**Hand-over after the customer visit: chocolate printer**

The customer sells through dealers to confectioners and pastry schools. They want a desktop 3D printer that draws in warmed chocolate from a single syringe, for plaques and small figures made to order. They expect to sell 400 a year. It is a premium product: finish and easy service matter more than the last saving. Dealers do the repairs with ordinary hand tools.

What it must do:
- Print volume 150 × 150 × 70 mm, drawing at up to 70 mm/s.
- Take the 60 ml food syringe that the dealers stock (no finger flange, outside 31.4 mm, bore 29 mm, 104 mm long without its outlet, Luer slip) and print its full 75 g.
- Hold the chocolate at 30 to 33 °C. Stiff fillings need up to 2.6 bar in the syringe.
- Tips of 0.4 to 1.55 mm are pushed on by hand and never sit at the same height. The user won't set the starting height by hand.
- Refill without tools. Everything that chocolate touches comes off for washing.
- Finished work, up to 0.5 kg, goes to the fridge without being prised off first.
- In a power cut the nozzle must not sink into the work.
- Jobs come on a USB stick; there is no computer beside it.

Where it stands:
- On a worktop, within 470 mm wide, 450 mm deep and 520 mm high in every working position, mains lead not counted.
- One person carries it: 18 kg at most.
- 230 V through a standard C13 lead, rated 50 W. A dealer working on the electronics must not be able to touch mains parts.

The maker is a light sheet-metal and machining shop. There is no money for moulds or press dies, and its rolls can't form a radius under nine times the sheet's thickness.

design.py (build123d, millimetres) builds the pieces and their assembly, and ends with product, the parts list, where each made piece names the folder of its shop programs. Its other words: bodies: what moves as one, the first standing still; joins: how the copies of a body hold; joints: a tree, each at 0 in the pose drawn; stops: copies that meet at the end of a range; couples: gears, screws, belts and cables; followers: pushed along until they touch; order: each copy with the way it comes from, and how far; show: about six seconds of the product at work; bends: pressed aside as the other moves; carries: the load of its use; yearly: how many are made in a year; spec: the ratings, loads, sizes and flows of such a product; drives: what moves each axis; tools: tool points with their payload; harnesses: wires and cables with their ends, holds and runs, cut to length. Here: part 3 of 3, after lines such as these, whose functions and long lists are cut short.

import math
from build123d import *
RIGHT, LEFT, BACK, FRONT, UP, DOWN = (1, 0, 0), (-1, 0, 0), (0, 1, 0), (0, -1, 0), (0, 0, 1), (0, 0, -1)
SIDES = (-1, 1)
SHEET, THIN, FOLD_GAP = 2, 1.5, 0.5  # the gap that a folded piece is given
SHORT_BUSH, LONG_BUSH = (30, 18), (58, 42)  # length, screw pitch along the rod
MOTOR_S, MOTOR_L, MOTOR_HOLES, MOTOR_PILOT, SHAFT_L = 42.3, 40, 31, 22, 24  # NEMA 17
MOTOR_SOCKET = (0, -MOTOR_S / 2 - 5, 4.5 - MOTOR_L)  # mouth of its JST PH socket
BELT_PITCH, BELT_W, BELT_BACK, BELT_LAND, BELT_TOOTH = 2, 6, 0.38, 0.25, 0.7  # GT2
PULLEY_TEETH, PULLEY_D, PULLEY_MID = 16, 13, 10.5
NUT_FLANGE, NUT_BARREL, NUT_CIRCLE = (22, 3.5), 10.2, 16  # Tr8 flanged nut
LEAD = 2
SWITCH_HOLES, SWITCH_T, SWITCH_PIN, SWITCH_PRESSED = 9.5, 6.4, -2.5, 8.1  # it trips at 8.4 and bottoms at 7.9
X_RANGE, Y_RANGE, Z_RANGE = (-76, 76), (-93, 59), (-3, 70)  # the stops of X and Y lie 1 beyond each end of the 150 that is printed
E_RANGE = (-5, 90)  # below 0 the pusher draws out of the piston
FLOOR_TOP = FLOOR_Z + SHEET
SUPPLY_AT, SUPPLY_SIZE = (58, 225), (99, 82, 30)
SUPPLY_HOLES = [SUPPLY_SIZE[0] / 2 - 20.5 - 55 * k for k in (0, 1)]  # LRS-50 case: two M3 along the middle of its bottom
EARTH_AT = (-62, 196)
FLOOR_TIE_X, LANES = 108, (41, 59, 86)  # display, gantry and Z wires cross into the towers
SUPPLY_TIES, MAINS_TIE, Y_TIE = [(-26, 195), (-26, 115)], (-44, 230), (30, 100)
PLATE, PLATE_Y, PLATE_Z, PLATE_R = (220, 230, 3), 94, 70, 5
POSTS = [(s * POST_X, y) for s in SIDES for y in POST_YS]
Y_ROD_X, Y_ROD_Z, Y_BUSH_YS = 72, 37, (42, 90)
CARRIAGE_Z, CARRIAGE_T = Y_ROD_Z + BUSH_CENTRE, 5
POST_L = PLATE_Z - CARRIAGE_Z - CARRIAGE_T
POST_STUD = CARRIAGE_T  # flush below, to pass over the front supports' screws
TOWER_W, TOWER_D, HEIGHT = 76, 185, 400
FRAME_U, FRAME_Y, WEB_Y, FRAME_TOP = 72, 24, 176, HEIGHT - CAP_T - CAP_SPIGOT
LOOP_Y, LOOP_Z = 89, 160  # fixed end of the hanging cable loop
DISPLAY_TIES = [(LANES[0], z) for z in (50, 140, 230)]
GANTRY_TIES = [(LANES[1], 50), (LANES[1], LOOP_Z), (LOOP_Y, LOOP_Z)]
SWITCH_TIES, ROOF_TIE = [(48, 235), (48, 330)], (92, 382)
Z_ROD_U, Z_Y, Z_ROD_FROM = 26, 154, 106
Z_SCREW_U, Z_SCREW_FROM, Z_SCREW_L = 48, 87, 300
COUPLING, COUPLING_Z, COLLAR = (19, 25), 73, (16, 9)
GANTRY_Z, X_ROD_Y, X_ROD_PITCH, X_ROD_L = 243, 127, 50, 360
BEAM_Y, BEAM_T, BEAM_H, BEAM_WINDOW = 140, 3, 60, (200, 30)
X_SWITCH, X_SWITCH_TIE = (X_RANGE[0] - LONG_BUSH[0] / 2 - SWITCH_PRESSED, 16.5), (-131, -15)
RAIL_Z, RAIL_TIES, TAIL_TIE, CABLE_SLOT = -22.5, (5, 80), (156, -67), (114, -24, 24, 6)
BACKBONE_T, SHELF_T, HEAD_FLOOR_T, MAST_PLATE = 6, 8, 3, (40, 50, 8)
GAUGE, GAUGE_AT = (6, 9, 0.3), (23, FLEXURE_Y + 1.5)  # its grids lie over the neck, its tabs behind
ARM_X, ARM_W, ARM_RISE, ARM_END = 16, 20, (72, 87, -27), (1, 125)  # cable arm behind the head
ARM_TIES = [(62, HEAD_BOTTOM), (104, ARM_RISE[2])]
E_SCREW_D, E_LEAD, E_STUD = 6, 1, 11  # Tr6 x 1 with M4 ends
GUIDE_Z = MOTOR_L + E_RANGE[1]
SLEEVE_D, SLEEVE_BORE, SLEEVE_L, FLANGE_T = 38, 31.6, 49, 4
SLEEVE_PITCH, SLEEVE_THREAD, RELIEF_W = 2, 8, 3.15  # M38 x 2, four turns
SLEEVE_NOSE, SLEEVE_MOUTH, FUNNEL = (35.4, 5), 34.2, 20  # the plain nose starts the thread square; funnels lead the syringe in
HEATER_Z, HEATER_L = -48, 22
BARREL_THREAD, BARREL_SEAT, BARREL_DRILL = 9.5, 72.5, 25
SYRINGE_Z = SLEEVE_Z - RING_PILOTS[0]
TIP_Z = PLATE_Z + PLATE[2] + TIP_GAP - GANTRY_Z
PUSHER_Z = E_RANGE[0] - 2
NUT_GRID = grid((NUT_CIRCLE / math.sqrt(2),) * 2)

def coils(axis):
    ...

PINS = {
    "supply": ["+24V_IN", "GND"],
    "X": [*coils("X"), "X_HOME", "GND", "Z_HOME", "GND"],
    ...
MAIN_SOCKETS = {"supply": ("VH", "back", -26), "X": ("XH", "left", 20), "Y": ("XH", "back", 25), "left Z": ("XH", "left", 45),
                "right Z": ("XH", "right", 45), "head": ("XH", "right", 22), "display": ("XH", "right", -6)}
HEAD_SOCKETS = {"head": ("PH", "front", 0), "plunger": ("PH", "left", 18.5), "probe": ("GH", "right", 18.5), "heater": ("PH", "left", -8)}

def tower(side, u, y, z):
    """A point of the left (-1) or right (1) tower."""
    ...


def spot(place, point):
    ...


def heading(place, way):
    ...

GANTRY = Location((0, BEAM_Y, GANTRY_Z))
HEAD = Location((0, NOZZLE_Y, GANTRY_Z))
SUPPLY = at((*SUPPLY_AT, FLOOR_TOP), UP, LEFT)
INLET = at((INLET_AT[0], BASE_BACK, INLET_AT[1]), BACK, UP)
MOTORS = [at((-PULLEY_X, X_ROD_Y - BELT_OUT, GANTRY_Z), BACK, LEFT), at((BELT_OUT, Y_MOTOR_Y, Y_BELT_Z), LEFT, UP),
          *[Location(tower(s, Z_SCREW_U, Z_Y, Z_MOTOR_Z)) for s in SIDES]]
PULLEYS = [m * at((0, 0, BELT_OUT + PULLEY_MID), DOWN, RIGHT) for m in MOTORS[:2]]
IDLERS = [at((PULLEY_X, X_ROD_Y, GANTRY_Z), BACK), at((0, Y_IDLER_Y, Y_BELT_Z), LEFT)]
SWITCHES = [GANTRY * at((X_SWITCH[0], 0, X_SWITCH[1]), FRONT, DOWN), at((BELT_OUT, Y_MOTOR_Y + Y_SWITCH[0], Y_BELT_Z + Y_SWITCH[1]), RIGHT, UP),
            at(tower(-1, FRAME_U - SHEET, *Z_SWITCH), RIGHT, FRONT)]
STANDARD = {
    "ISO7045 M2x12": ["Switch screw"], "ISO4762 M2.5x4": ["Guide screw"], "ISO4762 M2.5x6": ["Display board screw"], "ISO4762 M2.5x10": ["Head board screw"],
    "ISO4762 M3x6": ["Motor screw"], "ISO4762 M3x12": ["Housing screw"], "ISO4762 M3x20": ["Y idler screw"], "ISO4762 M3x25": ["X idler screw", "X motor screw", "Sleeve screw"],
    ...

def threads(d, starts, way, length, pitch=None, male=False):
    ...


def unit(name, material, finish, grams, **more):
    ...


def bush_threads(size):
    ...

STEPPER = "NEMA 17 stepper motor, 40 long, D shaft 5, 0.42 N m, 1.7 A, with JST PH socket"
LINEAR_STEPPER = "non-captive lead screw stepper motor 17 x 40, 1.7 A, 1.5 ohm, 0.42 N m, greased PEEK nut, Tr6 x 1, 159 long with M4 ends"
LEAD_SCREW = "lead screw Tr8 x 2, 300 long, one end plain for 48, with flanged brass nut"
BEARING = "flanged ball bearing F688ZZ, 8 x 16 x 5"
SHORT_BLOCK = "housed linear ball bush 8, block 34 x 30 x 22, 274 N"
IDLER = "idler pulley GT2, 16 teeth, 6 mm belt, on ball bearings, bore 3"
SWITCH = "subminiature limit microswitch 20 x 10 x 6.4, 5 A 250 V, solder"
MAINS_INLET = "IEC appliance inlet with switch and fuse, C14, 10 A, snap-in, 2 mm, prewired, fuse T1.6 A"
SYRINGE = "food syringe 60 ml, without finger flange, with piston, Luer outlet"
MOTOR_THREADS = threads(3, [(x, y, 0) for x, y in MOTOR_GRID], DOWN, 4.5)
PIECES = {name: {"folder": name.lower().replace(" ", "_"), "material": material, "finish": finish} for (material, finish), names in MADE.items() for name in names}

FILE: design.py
PIECES["Heat sleeve"]["threads"] = threads(SLEEVE_D, [(0, 0, SLEEVE_NOSE[1] - SLEEVE_L)], UP, SLEEVE_THREAD, SLEEVE_PITCH, male=True)
PIECES["Barrel"]["threads"] = threads(SLEEVE_D, [(0, 0, 0)], DOWN, BARREL_THREAD, SLEEVE_PITCH)
PIECES["Plate post"]["threads"] = threads(4, [(0, 0, -POST_STUD)], UP, POST_STUD - 1.1, male=True) + threads(3, [(0, 0, POST_L)], DOWN, 7)
PIECES["Y carriage"]["threads"] = threads(4, [(x, y, 0) for x, y in POSTS], UP, CARRIAGE_T)
PIECES |= {name: {"bought": standard, "finish": "stainless steel"} for standard, names in STANDARD.items() for name in names}
PIECES |= {f"{sheet} pin": unit("self-clinching locating pin 3 x 6, flush head, for a hole of 3.5", "stainless steel 304", "stainless steel", 0.4) for sheet in ("Chassis", "Web", "Beam")}
PIECES |= {
    "Motor": unit(STEPPER, "die-cast aluminium", "aluminium", 53.2, threads=MOTOR_THREADS),
    "Motor stator": unit(STEPPER, "laminated steel", "black paint", 222.6),
    "Motor shaft": unit(STEPPER, "stainless steel 303", "ground steel", 4.1),
    "Plunger motor": unit(LINEAR_STEPPER, "die-cast aluminium", "aluminium", 50, threads=MOTOR_THREADS),
    "Plunger stator": unit(LINEAR_STEPPER, "laminated steel", "black paint", 185),
    "Plunger rotor": unit(LINEAR_STEPPER, "steel", "steel", 45, threads=threads(E_SCREW_D, [(0, 0, 0)], UP, MOTOR_L - 4.2, E_LEAD)),
    "Plunger screw": unit(LINEAR_STEPPER, "stainless steel 304", "rolled steel", 28, threads=threads(E_SCREW_D, [(0, 0, PUSHER_Z)], UP, GUIDE_Z - PUSHER_Z, E_LEAD, male=True)
                          + threads(4, [(0, 0, PUSHER_Z)], DOWN, E_STUD, male=True) + threads(4, [(0, 0, GUIDE_Z)], UP, E_STUD, male=True)),
    "Lead screw": unit(LEAD_SCREW, "stainless steel 304", "rolled steel", 95, threads=threads(8, [(0, 0, 48)], UP, Z_SCREW_L - 48, LEAD, male=True)),
    "Lead nut": unit(LEAD_SCREW, "brass", "brass", 14, threads=threads(8, [(0, 0, -NUT_FLANGE[1])], UP, 15, LEAD) + threads(3, [(x, y, 0) for x, y in NUT_GRID], DOWN, NUT_FLANGE[1])),
    "Bearing outer ring": unit(BEARING, "bearing steel 100Cr6", "ground steel", 3),
    "Bearing inner ring": unit(BEARING, "bearing steel 100Cr6", "ground steel", 1.4),
    "Bearing spacer": unit("spacer ring 8.1 x 10.6 x 4.2", "steel", "steel", 1.2),
    "Coupling": unit("slit shaft coupling 5 to 8, 19 x 25", "aluminium", "aluminium", 14, threads=threads(4, [(0, -2, 4)], FRONT, 7.5) + threads(4, [(0, -4, COUPLING[1] - 4)], FRONT, 5.5)),
    "X bush": unit("housed linear ball bush 8, long, block 34 x 58 x 22, 431 N", "aluminium", "aluminium", 102, threads=bush_threads(LONG_BUSH)),
    "Y bush": unit(SHORT_BLOCK, "aluminium", "aluminium", 52, threads=bush_threads(SHORT_BUSH)),
    "Z bush": unit(SHORT_BLOCK, "aluminium", "aluminium", 52, threads=bush_threads(SHORT_BUSH)),
    "Pulley": unit("timing pulley GT2, 16 teeth, 6 mm belt, bore 5", "aluminium 6061", "aluminium", 3.5, threads=threads(3, [(2.5, 0, 3)], RIGHT, 4) + threads(3, [(0, 2.5, 3)], BACK, 4)),
    "Idler": unit(IDLER, "aluminium 6061", "aluminium", 2.5),
    "Idler hub": unit(IDLER, "steel", "steel", 1),
    "X idler nut": unit("long hexagon nut M3 x 10, 5.5 across flats, tapped through", "brass", "brass", 1.8, threads=threads(3, [(0, 0, 0)], UP, 10)),
    "X belt": unit("timing belt round-tooth 2 mm, 6 wide, open, 732 long", "rubber", "grey rubber", 5.4, flexible=True),
    "Y belt": unit("timing belt round-tooth 2 mm, 6 wide, open, 524 long", "rubber", "grey rubber", 3.9, flexible=True),
    "Home switch": unit(SWITCH, "pbt", "black plastic", 1.6),
    "Switch button": unit(SWITCH, "pbt", "red plastic", 0.02),
    "Foot": unit("rubber foot 15 x 8, screw hole M3, 5 kg", "rubber", "black rubber", 1.6),
    "Power supply": unit("enclosed power supply 24 V 50 W, 2.2 A, 99 x 82 x 30, LRS-50-24", "aluminium", "aluminium", 230, threads=threads(3, [(x, 0, 0) for x in SUPPLY_HOLES], UP, 5)),
    "Mains inlet": unit(MAINS_INLET, "pa6", "black plastic", 27),
    "Mains rocker": unit(MAINS_INLET, "pc", "red plastic", 1.5),
    "Touch screen": unit("3.5 inch serial touch display module, 5 V 0.8 W", "glass", "black plastic", 48),
    "Touch probe": unit("foil strain gauge sensor, full bridge 1 kohm, 9 x 6, for aluminium, sealed, with leads", "polyimide", "#c8801e plastic", 0.03),
    "Board spacer": unit("round spacer M2.5 x 3, bore 2.7, outside 5, nylon", "PA6", "white plastic", 0.05),
    "Film heater": unit("self-adhesive polyimide film heater 24 V 15 W with 100k NTC thermistor and 72 C thermal fuse", "polyimide", "#c8801e plastic", 3),
    "Syringe": unit(SYRINGE, "PP", "clear", 13),
    "Piston": unit(SYRINGE, "silicone", "white rubber", 7),
    "Tip": unit("tapered dispensing tip 0.8 mm, Luer, food grade", "PP", "clear", 0.4),
}


# ---------------------------------------------------------------- motion


def copies(name, last, first=1):
    return [f"{name}-{k}" for k in range(first, last + 1)]


def each(k, *names):
    return [f"{name}-{k}" for name in names]


def share(name, count, k):
    """The k-th set of so many copies."""
    return copies(name, k * count, (k - 1) * count + 1)


def joint(name, kind, on, point, axis, **more):
    return {"name": name, "type": kind, "on": on, "moves": name, "at": tuple(point), "axis": axis, **more}


HANDS = ((1, "Left"), (2, "Right"))
BODIES = {
    "frame": ["Chassis-1"],
    "bed": [*each(1, "Y carriage", "Y belt clamp", "Print plate", "Print mat"), *copies("Y bush", 4), *copies("Y bush screw", 16), *copies("Insert", 2),
            *copies("Y clamp screw", 2), *copies("Plate post", 4), *copies("Plate screw", 4)],
    "gantry": [*each(1, "Gantry beam", "Motor block", "Idler block", "Motor", "Motor stator", "X belt", "Idler hub", "X idler screw", "X idler nut", "Idler washer", "Hub washer",
                     "Home switch", "Switch nut plate"),
               *copies("Z bush", 6), *copies("Nut block", 2), *copies("Lead nut", 2), *copies("Nut screw", 8), *copies("Beam screw", 24), *copies("X stop", 2),
               *copies("Beam nut", 6), *copies("Beam pin", 4), *copies("Inner block screw", 4), *copies("Outer block screw", 4),
               *copies("X rod set screw", 4), *copies("X motor screw", 4), *copies("X rod", 2), *copies("Switch screw", 2)],
    "head": [*each(1, "Backbone", "X belt clamp", "Motor shelf", "Mast plate", "Head floor", "Head cover", "Head top", "Mast", "Mast plug", "Head board", "Touch probe",
                   "Plunger motor", "Plunger stator", "Insulating ring", "Heat sleeve", "Film heater", "Barrel", "Syringe", "Tip"),
             *copies("X bush", 2), *copies("X bush screw", 8), *copies("Insert", 4, 3), *copies("X clamp screw", 2), *copies("Shelf screw", 2), *copies("Head floor screw", 2),
             *copies("Head cover screw", 2), *copies("Mast plate screw", 2), *copies("Board spacer", 2), *copies("Head board screw", 2), *copies("Sleeve screw", 4)],
    "plunger": [*each(1, "Plunger screw", "Guide collar", "Pusher", "Pusher set screw"), *copies("Guide screw", 2)],
    "piston": ["Piston-1"],
    "plunger rotor": ["Plunger rotor-1"],
    **{f"{axis} pulley": [*each(k, "Motor shaft", "Pulley"), *share("Pulley set screw", 2, k)] for k, axis in enumerate("XY", 1)},
    **{f"{axis} idler": [f"Idler-{k}"] for k, axis in enumerate("XY", 1)},
    **{f"{hand} screw": [*each(k, "Lead screw", "Coupling"), f"Bearing spacer-{k}", f"Motor shaft-{k + 2}", *share("Coupling set screw", 2, k), *share("Bearing inner ring", 2, k),
                         *share("Thrust collar", 2, k), *share("Collar set screw", 2, k)] for k, hand in HANDS},
    **{f"{axis} home": [f"Switch button-{k}"] for k, axis in enumerate("XYZ", 1)},
}
JOINTS = [
    joint("Y", "slide", "frame", (0, sum(Y_BUSH_YS) / 2, Y_ROD_Z), BACK, moves="bed", range=Y_RANGE),
    joint("Z", "slide", "frame", (0, Z_Y, GANTRY_Z), UP, moves="gantry", range=Z_RANGE),  # with a tip on, the probe ends the way down at the mat
    joint("X", "slide", "gantry", (0, X_ROD_Y, GANTRY_Z), RIGHT, moves="head", range=X_RANGE),
    joint("E", "slide", "head", HEAD.position, DOWN, moves="plunger", range=E_RANGE),
    joint("piston", "slide", "plunger", spot(HEAD, (0, 0, SYRINGE_Z)), DOWN, range=(0, -E_RANGE[0]), comes_out=True, holds_by=["Piston-1", "Pusher-1"]),
    joint("plunger rotor", "hinge", "head", HEAD.position, UP),
    joint("X pulley", "hinge", "gantry", MOTORS[0].position, BACK),
    joint("X idler", "hinge", "gantry", IDLERS[0].position, BACK),
    joint("Y pulley", "hinge", "frame", MOTORS[1].position, LEFT),
    joint("Y idler", "hinge", "frame", IDLERS[1].position, LEFT),
    *[joint(f"{hand} screw", "hinge", "frame", MOTORS[k + 1].position, UP) for k, hand in HANDS],
    *[joint(f"{axis} home", "slide", on, spot(place, (SWITCH_PIN, 8.9, SWITCH_T / 2)), heading(place, FRONT), range=(0, 1))
      for axis, on, place in zip("XYZ", ("gantry", "frame", "frame"), SWITCHES)],
]
STOPS = [{"joint": name, "at": end, "between": pair} for name, end, pair in (
    ("X", X_RANGE[0], ["X bush-1", "X stop-1"]), ("X", X_RANGE[1], ["X bush-2", "X stop-2"]),
    ("Y", Y_RANGE[0], ["Y bush-1", "Rod support-1"]), ("Y", Y_RANGE[1], ["Y bush-2", "Rod support-2"]),
    ("Z", Z_RANGE[0], ["Gantry beam-1", "Z stop-1"]), ("Z", Z_RANGE[1], ["Gantry beam-1", "Left tower frame-1"]),
    ("E", E_RANGE[0], ["Pusher-1", "Plunger motor-1"]), ("E", E_RANGE[1], ["Guide collar-1", "Plunger motor-1"]))]
BELT_RATIO, SCREW_RATIO = 360 / (PULLEY_TEETH * BELT_PITCH), 360 / LEAD  # degrees a millimetre
COUPLES = [
    *[{"follows": f"{axis} pulley", "drive": axis, "ratio": BELT_RATIO, "between": [f"{axis} belt clamp-1", f"Pulley-{k}"], "belt": f"{axis} belt-1"} for k, axis in enumerate("XY", 1)],
    *[{"follows": f"{axis} idler", "drive": f"{axis} pulley", "ratio": 1, "between": each(k, "Idler", "Pulley"), "belt": f"{axis} belt-1"} for k, axis in enumerate("XY", 1)],
    *[{"follows": f"{hand} screw", "drive": "Z", "ratio": -SCREW_RATIO, "between": each(k, "Lead screw", "Lead nut"), "unit": True} for k, hand in HANDS],
    {"follows": "plunger rotor", "drive": "E", "ratio": SCREW_RATIO, "between": each(1, "Plunger rotor", "Plunger screw"), "unit": True},
]
JOINS = [
    # Self-clinching nuts, pins, studs and standoffs: the sheet flows into a groove in their shanks
    *[[name, "Chassis-1", "press"] for name in (*copies("Chassis nut", 20), *copies("Chassis pin", 6), *copies("Cheek nut", 12), *copies("Foot nut", 8), *copies("Lug nut", 4), *copies("Standoff", 4), "Earth stud-1")],
    *[[name, f"{hand} tower frame-1", "press"] for k, hand in HANDS for name in (*share("Web nut", 4, k), *share("Web pin", 2, k), *share("Roof nut", 2, k), *share("Bridge nut", 2, k), f"Z stop-{k}")],
    *[[name, f"{sheet}-1", "press"] for nut, count, sheet in (("Beam nut", 6, "Gantry beam"), ("Beam pin", 4, "Gantry beam"), ("Housing nut", 4, "Right tower shell"), ("Guard nut", 2, "Mains guard")) for name in copies(nut, count)],
    *[[name, f"Z holder-{k}", "press"] for k, _ in HANDS for name in share("Bearing outer ring", 2, k)],
    *[[name, f"{axis} belt clamp-1", "press"] for k, axis in enumerate("YX", 1) for name in share("Insert", 2, k)],  # knurled and melted in
    *[[f"Tower back-{k}", f"{hand} tower shell-1", "weld"] for k, hand in HANDS],  # through the shell's eight slots
    ["Mains inlet-1", "Chassis-1", "snap"], ["Head top-1", "Head cover-1", "weld"], ["Mast-1", "Mast plate-1", "glue"], ["Mast plug-1", "Mast-1", "glue"],
    ["Film heater-1", "Heat sleeve-1", "glue"], ["Touch probe-1", "Motor shelf-1", "glue"], ["Print mat-1", "Print plate-1", "rests"],
    ["Touch screen-1", "Display board-1", "solder"],  # by its pin header; the housing's rim keeps it from lifting
    ["Tip-1", "Syringe-1", "press"],  # a Luer taper, pushed on and twisted off by hand
]


# ---------------------------------------------------------------- order of assembly


def put(names, way=None, travel=30, **more):
    step = {"put": [names] if isinstance(names, str) else names, **more}
    return step | {"from": way, "travel": travel} if way else step


def group(name, *steps):
    return {"group": name, "steps": list(steps)}


def motor(k):
    return each(k, "Motor", "Motor stator", "Motor shaft")


def motor_with_pulley(k):
    place = PULLEYS[k - 1]
    return [put(motor(k)), put(f"Pulley-{k}", heading(place, DOWN)),
            *[put(name, heading(place, way), 10) for name, way in zip(share("Pulley set screw", 2, k), (BACK, RIGHT))]]


def idler_steps(k, axis):
    out, back = heading(IDLERS[k - 1], UP), heading(IDLERS[k - 1], DOWN)
    head, nut = (back, out) if axis == "X" else (out, back)
    return [put(f"Hub washer-{k}", out), put(each(k, "Idler", "Idler hub"), out), put(f"Idler washer-{k}", back), put(f"{axis} idler screw-1", head, 40), put(f"{axis} idler nut-1", nut)]


def switch_steps(k):
    out, back = heading(SWITCHES[k - 1], UP), heading(SWITCHES[k - 1], DOWN)
    return [put(each(k, "Home switch", "Switch button"), out), put(f"Switch nut plate-{k}", out), put(share("Switch screw", 2, k), back)]

def tower_steps(k, hand):
    lower, upper, outward = 2 * k - 1, 2 * k, (LEFT, RIGHT)[k - 1]
    return [
        group(f"{hand} motor", put(f"Z motor bracket-{k}"), put(motor(k + 2), DOWN), put(share("Motor screw", 4, k + 1), UP),
              put(f"Coupling-{k}", UP), put(f"Coupling set screw-{lower}", FRONT)),
        group(f"{hand} lift", put(f"Z holder-{k}"),
              put(each(lower, "Bearing outer ring", "Bearing inner ring"), DOWN), put(f"Bearing spacer-{k}", UP), put(each(upper, "Bearing outer ring", "Bearing inner ring"), UP),
              put(f"Lead screw-{k}", UP, 50), put(f"Thrust collar-{lower}", DOWN), put(f"Thrust collar-{upper}", UP, 280), put(share("Collar set screw", 2, k), FRONT),
              put(f"@{hand} motor", DOWN), put(f"Coupling set screw-{upper}", FRONT),
              put(f"Z rod-{k}", UP), *[put(name, UP, 210) for name in share("Z bush", 3, k)],
              put(f"Lead nut-{k}", UP, 110), put(f"Nut block-{k}", UP, 110), put(share("Nut screw", 4, k), UP, 40)),
        group(f"{hand} tower", put(f"{hand} tower frame-1"), put(share("Web nut", 4, k) + share("Web pin", 2, k), BACK), put(share("Roof nut", 2, k), DOWN, 10),
              put(share("Bridge nut", 2, k), outward, 10), put(f"Z stop-{k}", outward), *(switch_steps(3) if k == 1 else []),
              put(f"@{hand} lift", FRONT, 170), put(share("Holder screw", 2, k), FRONT, 45), put(share("Z bracket screw", 2, k), FRONT, 45),
              put(f"Z rod screw-{k}", UP), put(f"Holder set screw-{k}", FRONT)),
        put(f"@{hand} tower", UP), put(share("Chassis screw", 4, k), UP),
    ]


def cover_steps(k, hand):
    return [group(f"{hand} cover", put(f"{hand} tower shell-1"), put(f"Tower back-{k}", BACK), *([put(copies("Housing nut", 4), LEFT, 10)] if k == 2 else [])),
            put(f"@{hand} cover", UP, HEIGHT), put(share("Back screw", 2, k), BACK)]


ORDER = [
    put("Chassis-1"), put([*copies("Chassis nut", 20), *copies("Chassis pin", 6), *copies("Standoff", 4), "Earth stud-1"], DOWN), put(copies("Foot nut", 8), UP), put(copies("Lug nut", 4), FRONT),
    put(share("Cheek nut", 6, 1), RIGHT, 10), put(share("Cheek nut", 6, 2), LEFT, 10), put(copies("Foot", 8), DOWN), put(copies("Foot screw", 8), DOWN),
    put("Power supply-1", UP, 60), put(copies("Supply screw", 2), DOWN), put(each(1, "Mains inlet", "Mains rocker"), BACK, 40),
    put("Main board-1", UP), put(copies("Main board screw", 4), UP), put("Earth nut-1", UP), put("Earth lock nut-1", UP),
    group("guard", put("Mains guard-1"), put(copies("Guard nut", 2), FRONT, 10)), put("@guard", UP, 60), put(copies("Guard screw", 2), BACK),
    *[step for k, hand in HANDS for step in tower_steps(k, hand)],
    group("Y drive", *motor_with_pulley(2), put("Y motor bracket-1", LEFT), put(share("Motor screw", 4, 1), LEFT), *switch_steps(2)),
    group("Y tensioner", put("Y idler bracket-1"), *idler_steps(2, "Y")),
    put("@Y drive", UP, 60), put("@Y tensioner", UP, 60), put(share("Chassis screw", 4, 3), UP),
    group("beam", put("Gantry beam-1"), put(copies("Beam nut", 6) + copies("Beam pin", 4), BACK), put(copies("X stop", 2), FRONT), *switch_steps(1)),
    put("@beam", FRONT, 130), put(copies("Beam screw", 24), FRONT),
    group("load cell", put("Motor shelf-1"), put("Touch probe-1", UP)),
    # The piston goes into the filled syringe on the bench, outlet up, so that the air leaves by the outlet.
    group("cartridge", put("Syringe-1"), put("Piston-1", UP), put("Tip-1", DOWN), put("Barrel-1", DOWN, 120)),
    group("extruder", put(each(1, "Plunger motor", "Plunger stator", "Plunger rotor", "Plunger screw")), put("Guide collar-1", UP), put(copies("Guide screw", 2), FRONT),
          put("@load cell", DOWN), put("Pusher-1", DOWN), put("Pusher set screw-1", FRONT),
          put("Insulating ring-1", DOWN), put("Heat sleeve-1", DOWN), put(copies("Sleeve screw", 4), DOWN, 80),
          put("Film heater-1", DOWN, 50)),
    group("mast", put("Mast plate-1"), put("Mast-1", UP), put("Mast plug-1", UP)),
    # With the plunger down, the mast is centred on the guide collar before the screws of shelf and mast plate are tightened.
    group("head", put("Backbone-1"), put(copies("X bush", 2), BACK), put(copies("X bush screw", 8), FRONT),
          group("X clamp", put("X belt clamp-1"), put(share("Insert", 2, 2), FRONT)), put("@X clamp", BACK), put(copies("X clamp screw", 2), FRONT),
          put(copies("Board spacer", 2), FRONT), put("Head board-1", FRONT), put(copies("Head board screw", 2), FRONT),
          put("@extruder", FRONT, 60), put(copies("Shelf screw", 2), BACK), put("@mast", UP, 110), put(copies("Mast plate screw", 2), BACK),
          put("Head floor-1", DOWN), put(copies("Head floor screw", 2), DOWN), put("@cartridge", DOWN, 50)),
    group("X drive", *motor_with_pulley(1), put("Motor block-1", BACK), put(copies("X motor screw", 4), BACK, 35)),
    group("X tensioner", put("Idler block-1"), *idler_steps(1, "X")),
    group("X axis", put("@head"), put(copies("X rod", 2), LEFT, 220), put("@X drive", LEFT, 40), put("@X tensioner", RIGHT, 40),
          put(copies("X rod set screw", 4), FRONT), put("X belt-1", in_place="threaded")),
    group("Y stage", put("Y carriage-1"), put(copies("Y bush", 4), DOWN), put(copies("Y bush screw", 16), UP),
          group("Y clamp", put("Y belt clamp-1"), put(share("Insert", 2, 1), UP)), put("@Y clamp", DOWN), put(copies("Y clamp screw", 2), UP),
          put(copies("Y rod", 2), BACK, 200), put(copies("Rod support", 4)[::2], FRONT), put(copies("Rod support", 4)[1::2], BACK), put(copies("Support set screw", 4), UP)),
    put("@Y stage", UP, 60), put(copies("Support screw", 8), UP, 45), put("Y belt-1", in_place="threaded"),
    put("@X axis", path=[(0, -3.5, 0), (0, 0, -8), (0, -200, 0)]), put(copies("Inner block screw", 4) + copies("Outer block screw", 4), FRONT, 40),
    group("hood", put("Head cover-1"), put("Head top-1", UP)), put("@hood", UP, 210), put(copies("Head cover screw", 2), UP),
    put("Deck-1", path=[(0, -4.5, 0), (0, 0, 15), (0, -380, 0)]), put(share("Cheek screw", 6, 1), LEFT), put(share("Cheek screw", 6, 2), RIGHT),
    *[step for k, hand in HANDS for step in cover_steps(k, hand)],
    put("Bridge-1", BACK), put(share("Bridge screw", 2, 1), RIGHT), put(share("Bridge screw", 2, 2), LEFT),
    # With the bridge on and the gantry at the top, the Z rods' screws are eased and tightened again: the rods then stand where the bushes want them.
    put(copies("Tower cap", 2), UP), put(copies("Tower cap screw", 4), UP),
    group("display", put("Display board-1"), put("Touch screen-1", RIGHT), put("Display housing-1", RIGHT), put(copies("Display board screw", 4), LEFT)),
    put("@display", RIGHT), put(copies("Housing screw", 4), RIGHT),
    put(copies("Plate post", 4), UP),
    put("Print plate-1", path=[(0, 0, 1), (0, -240, 0)]), put(copies("Plate screw", 4), UP), put("Print mat-1", path=[(0, 0, 1), (0, -240, 0)]),
]


# ---------------------------------------------------------------- wiring

# Rails: 230 V from the inlet, through its T1.6 A fuse and two-pole rocker, which is also the stop, to the supply (Mains).
#        24 V, 2.2 A from the supply to the main board's 2.5 A fuse (Supply): stepper drivers 0.8 A, converter 0.15 A, heater 0.63 A behind a 1 A fuse.
#        5 V, 0.7 A from the main board's LM2596: screen and USB stick (Display). 3.3 V, 0.2 A from its AMS1117: logic and card.
#        3.3 V, 5 mA from the head board's MCP1799: strain gauge and its converter. 0 V is earthed by one of the main board's screws.
# Motor currents are r.m.s.; no A4988 module gives more than 1.4 A at the peak, and each wears the heat sink that it is sold with.
# X motor: driver A3, 1 A (X, with the X and Z home switches).     Y motor: driver A1, 1 A (Y, with its home switch).
# Both Z motors: driver A2, 0.5 A each (Left Z, Right Z).
# Plunger motor: driver A4, 0.85 A; its 2.2 W warm the hood by 5 K. Heater: Q1. Thermistor: an input. All by way of the head board (Head).
# Touch probe: the head board's HX711 reads 24 uV a newton, 80 times a second; Z probes at 1 mm/s and stops at 2 N (Head).
#              Z goes down only while readings come and show the extruder's weight, so a broken wire or a loose gauge stops it too.


def socket(board, sockets, name):
    return {"board": f"{board} board-1", "ref": f"J{list(sockets).index(name) + 1}"}


def motor_plug(k):
    place = MOTORS[k - 1]
    return {"on": f"Motor-{k}", "by": "JST PH 6", "at": spot(place, MOTOR_SOCKET), "out": heading(place, FRONT), "row": heading(place, RIGHT)}


def terminals(on, by, out, pins):
    return {"on": on, "by": by, "at": tuple(sum(map(Vector, pins.values()), Vector()) / len(pins)), "out": out, "pins": pins}


def switch_lugs(k):
    place = SWITCHES[k - 1]
    return terminals(f"Home switch-{k}", "solder", heading(place, FRONT), {pin: spot(place, (x, -9.3, SWITCH_T / 2)) for pin, x in (("C", -8), ("NC", 8))})


def supply_rings(**numbers):
    return terminals("Power supply-1", "ring M3.5", LEFT, {pin: spot(SUPPLY, (SUPPLY_SIZE[0] / 2 - 9, 9.5 * k - 42.75, 17)) for pin, k in numbers.items()})


def tie(on, point, along):
    return {"tie": f"{on}-1", "at": point, "along": along}


def floor_tie(side, lane, r):
    return {"floor": tie("Chassis", (side * FLOOR_TIE_X, LANES[lane], FLOOR_TOP + r), RIGHT)}


def wall_ties(side, points, r, first=1):
    return {f"wall{k}": tie(f"{HANDS[side > 0][1]} tower frame", tower(side, FRAME_U - SHEET - r, y, z), UP) for k, (y, z) in enumerate(points, first)}


def gantry_ties(side, r):
    return floor_tie(side, 1, r) | wall_ties(side, GANTRY_TIES, r) | {"tail": tie("Gantry beam", spot(GANTRY, (side * TAIL_TIE[0], -r, TAIL_TIE[1])), UP)}


def to_gantry(side):
    """Up the tower's wall, over, and down in a hanging loop to the beam."""
    return ["floor", 115, tower(side, 60, LANES[1], 20), "wall1", 111, "wall2", 56, tower(side, 67, (LANES[1] + LOOP_Y) / 2, LOOP_Z + 20), "wall3",
            200, tower(side, 48, (LOOP_Y + BEAM_Y) / 2, 88), "tail"]


def motor_wires(axis, amps, to="motor", pins=(1, 4, 3, 6)):
    return [[net, f"board.{k}", f"{to}.{pin}", f"AWG26 flex {colour}", amps] for k, (net, pin, colour) in enumerate(zip(coils(axis), pins, COLOURS), 1)]


def switch_wires(axis, pin, to="switch"):
    return [[f"{axis}_HOME", f"board.{pin}", f"{to}.NC", "AWG26 flex white"], ["GND", f"board.{pin + 1}", f"{to}.C", "AWG26 flex grey"]]


def head_leads(name, on, point, out, run, wires):
    """What comes with its own leads plugs into the head board."""
    return {"name": name.capitalize(), "after": "@extruder", "runs": [["board", *run, "unit"]], "wires": wires,
            "ends": {"board": socket("Head", HEAD_SOCKETS, name), "unit": {"on": on, "by": "lead", "at": spot(HEAD, point), "out": out}}}


COLOURS = ["black", "green", "red", "blue", "orange", "brown", "white", "grey", "yellow", "violet"]
E_AMPS = 0.85
HEAD_AMPS = [E_AMPS] * 4 + [0.63, 0.63, 0, 0, 0, 0]
ARM_TOP = ARM_RISE[2] + HEAD_FLOOR_T
HARNESSES = [
    {"name": "Mains", "after": "Main board-1",
     "ends": {"switch": terminals("Mains inlet-1", "spade 4.8", FRONT, {pin: spot(INLET, (x, 17.5, -32)) for pin, x in (("L", 4), ("N", -4))}), "supply": supply_rings(L=1, N=2)},
     "holds": {"floor": tie("Chassis", (*MAINS_TIE, FLOOR_TOP + 3.2), BACK)},
     "runs": [{"via": ["switch", 64, (-57, 207, 24), "floor", 70, (-30, 251, 20), "supply"], "cover": "sleeve"}],
     "wires": [["L", "switch.L", "supply.L", "0.75 mm2 brown 600 V", 0.6], ["N", "switch.N", "supply.N", "0.75 mm2 blue 600 V", 0.6]]},
    {"name": "Earth", "after": "Main board-1",
     "ends": {"inlet": {"on": "Mains inlet-1", "by": "spade 4.8", "at": spot(INLET, (0, -11.5, -32)), "out": FRONT},
              "stud": {"on": "Earth stud-1", "by": "ring M4", "at": (*EARTH_AT, FLOOR_TOP), "out": LEFT, "row": UP}},
     "runs": [["inlet", 60, "stud"]], "wires": [["PE", "inlet.1", "stud.1", "0.75 mm2 green-yellow"]]},
    {"name": "Supply earth", "after": "Earth nut-1",
     "ends": {"stud": {"on": "Earth stud-1", "by": "ring M4", "at": (*EARTH_AT, FLOOR_TOP + 4), "out": RIGHT, "row": UP}, "supply": supply_rings(PE=3)},
     "runs": [["stud", 85, (-30, 215, 20), (-12, 238, 26), "supply"]], "wires": [["PE", "stud.1", "supply.PE", "0.75 mm2 green-yellow"]]},
    {"name": "Supply", "after": "Main board-1",
     "ends": {"board": socket("Main", MAIN_SOCKETS, "supply"), "supply": supply_rings(minus=4, plus=5)},
     "holds": {f"floor{k}": tie("Chassis", (x, y, FLOOR_TOP + 2.4), BACK) for k, (x, y) in enumerate(SUPPLY_TIES, 1)},
     "runs": [{"via": ["supply", 58, "floor1", 81, "floor2"], "cover": "sleeve"}, ["floor2", 44, "board"]],
     "wires": [["+24V_IN", "supply.plus", "board.1", "AWG20 red", 2.2], ["GND", "supply.minus", "board.2", "AWG20 black", 2.2]]},
    {"name": "Y", "after": "@Y drive",
     "ends": {"board": socket("Main", MAIN_SOCKETS, "Y"), "motor": motor_plug(2), "switch": switch_lugs(2)},
     "holds": {"floor": tie("Chassis", (*Y_TIE, FLOOR_TOP + 1.6), BACK)},
     "runs": [["board", 29, "floor", 50, "motor"], ["floor", 60, (26, 128, 22), "switch"]],
     "wires": motor_wires("Y", 1) + switch_wires("Y", 5)},
    *[{"name": f"{hand} Z", "after": f"@{hand} tower",
       "ends": {"board": socket("Main", MAIN_SOCKETS, f"{hand.lower()} Z"), "motor": motor_plug(k + 2)},
       "holds": floor_tie(side, 2, 1.3), "runs": [["board", 72, "floor", 95, "motor"]], "wires": motor_wires("Z", 0.5)} for side, (k, hand) in zip(SIDES, HANDS)],
    {"name": "X", "after": "@X axis",
     "ends": {"board": socket("Main", MAIN_SOCKETS, "X"), "motor": motor_plug(1), "switch": switch_lugs(1), "top": switch_lugs(3)},
     "holds": gantry_ties(-1, 2.3) | wall_ties(-1, SWITCH_TIES, 1, first=4)
     | {"roof": tie("Left tower frame", tower(-1, FRAME_U - SHEET - 1, *ROOF_TIE), BACK), "beam": tie("Gantry beam", spot(GANTRY, (X_SWITCH_TIE[0], -1, X_SWITCH_TIE[1])), UP)},
     "runs": [["board", 72, "floor"], {"via": to_gantry(-1), "cover": "braid"}, ["tail", 85, spot(GANTRY, (-165, -32, -52)), "motor"],
              ["tail", 65, spot(GANTRY, (-143, -3, -44)), "beam", 38, "switch"], ["wall2", 78, "wall4", 96, "wall5", 78, "roof", 38, "top"]],
     "wires": motor_wires("X", 1) + switch_wires("X", 5) + switch_wires("Z", 7, "top")},
    {"name": "Head", "after": "@X axis",
     "ends": {"board": socket("Main", MAIN_SOCKETS, "head"), "head": socket("Head", HEAD_SOCKETS, "head")},
     "holds": gantry_ties(1, 2.5) | {f"rail{k}": tie("Gantry beam", spot(GANTRY, (x, BEAM_T + 2.5, RAIL_Z)), RIGHT) for k, x in enumerate(RAIL_TIES, 1)}
     | {"arm1": tie("Head floor", spot(HEAD, (*ARM_END, ARM_TOP + 2.5)), RIGHT),
        **{f"arm{k}": tie("Head floor", spot(HEAD, (ARM_X, y, z + HEAD_FLOOR_T + 2.5)), BACK) for k, (y, z) in enumerate(ARM_TIES[::-1], 2)}},
     "runs": [["board", 70, "floor"],
              {"via": [*to_gantry(1), 110, *[spot(GANTRY, p) for p in ((144, -3.5, -44), (130, -3.5, CABLE_SLOT[1]), (CABLE_SLOT[0], BEAM_T / 2, CABLE_SLOT[1]))],
                       "rail2", 76, "rail1", 200, spot(HEAD, (-80, 97, RAIL_Z)), "arm1", 31, "arm2", 54, "arm3"], "cover": "grey braid"},
              ["arm3", 50, spot(HEAD, (4, 37, -45.5)), "head"]],
     "wires": [[net, f"board.{k}", f"head.{k}", f"AWG26 flex {colour}", amps] for k, (net, colour, amps) in enumerate(zip(PINS["head"], COLOURS, HEAD_AMPS), 1)]},
    head_leads("plunger", "Plunger motor-1", (0, MOTOR_S / 2, MOTOR_L - 4.5), BACK, [62, spot(HEAD, (-23, 28, 26))], motor_wires("E", E_AMPS, "unit", (1, 2, 3, 4))),
    head_leads("probe", "Touch probe-1", (GAUGE_AT[0], GAUGE_AT[1] + 3, GAUGE[2]), UP, [22],
               [[net, f"board.{k}", f"unit.{k}", f"AWG30 {colour}", 0.004] for k, (net, colour) in enumerate(zip(PINS["probe"], ("red", "green", "white", "black")), 1)]),
    head_leads("heater", "Film heater-1", (-SLEEVE_D / 2 - 1.7, 4, HEATER_Z + HEATER_L / 2), BACK, [38],
               [["+24V_HEAD", "board.5", "unit.1", "AWG26 PTFE red", 0.63], ["HEAT", "board.4", "unit.2", "AWG26 PTFE red", 0.63],
                ["NTC", "board.2", "unit.3", "AWG28 PTFE white"], ["GND", "board.1", "unit.4", "AWG28 PTFE white"]]),
    {"name": "Display", "after": "@Right tower",  # its last run is a service loop, so that the plug can be drawn out through the wall
     "ends": {"board": socket("Main", MAIN_SOCKETS, "display"), "display": {"board": "Display board-1", "ref": "J1"}},
     "holds": floor_tie(1, 0, 2.3) | wall_ties(1, DISPLAY_TIES, 2.3),
     "runs": [["board", 75, "floor", 115, tower(1, 58, LANES[0], 22), "wall1", 91, "wall2", 91, "wall3", 175, tower(1, 30, 48, 325), "display"]],
     "cables": [{"kind": "8x0.09 screened cable", "d": 4.2, "from": "board", "to": "display",
                 "cores": [[net, str(k), str(k), colour, 0.35 * (net in ("+5V", "GND"))] for k, (net, colour) in enumerate(zip(PINS["display"], ("red", "black", "yellow", "blue", "orange", "white", "green", "brown")), 1)]}]},
]

product = {
    "name": "Chocolate 3D printer",
    "yearly": 400,
    "pieces": PIECES,
    "bodies": BODIES,
    "joins": JOINS,
    "joints": JOINTS,
    "stops": STOPS,
    "couples": COUPLES,
    "followers": [{"joint": f"{axis} home", "between": [f"Switch button-{k}", striker], "toward": -1}
                  for k, (axis, striker) in enumerate(zip("XYZ", ("X bush-2", "Y belt clamp-1", "Motor block-1")), 1)]
    + [{"joint": "piston", "between": ["Piston-1", "Insulating ring-1"], "toward": -1}],
    "bends": [["Piston-1", "Pusher-1"]],
    # Rated at half the holding torque for the set current: X and Y at 1 A, E at 0.85 A, each Z motor at 0.5 A; the Z screws work at 30%, the plunger's at 28%.
    "drives": [
        {"joint": "X", "by": each(1, "Motor", "Motor shaft"), "rated": 24, "peak": 48, "speed": 70},
        {"joint": "Y", "by": each(2, "Motor", "Motor shaft"), "rated": 24, "peak": 48, "speed": 70},
        {"joint": "Z", "by": each(3, "Motor", "Motor shaft"), "rated": 115, "peak": 230, "speed": 10},  # Motor-4 in the right tower gives half of this
        {"joint": "E", "by": each(1, "Plunger stator", "Plunger rotor"), "rated": 185, "peak": 370, "speed": 5},
    ],
    "tools": [{"on": "Tip-1", "at": spot(HEAD, (0, 0, TIP_Z)), "payload_kg": 0.075},
              {"on": "Print plate-1", "at": (0, PLATE_Y, PLATE_Z + PLATE[2]), "payload_kg": 0.5}],
    "carries": [{"on": ["Print plate-1"], "newtons": 5}],
    "harnesses": HARNESSES,
    "order": ORDER,
    "show": [{"move": dict(zip("XYZE", pose)), "seconds": seconds} for *pose, seconds in (
        (-42, -17, -0.7, 3, 0.7), (0, 25, -0.7, 7, 0.85), (42, -17, -0.7, 11, 0.85), (0, -59, -0.7, 15, 0.85), (-42, -17, -0.7, 19, 0.85), (70, -90, 36, 18, 3.8))],
    "spec": {"size": [420, 381, 400], "grams": 15000, "volts": 230, "watts": 50, "hot": {"Film heater-1": 40}, "loads": [{"in": "Syringe-1", "bar": 2.6}]},
}
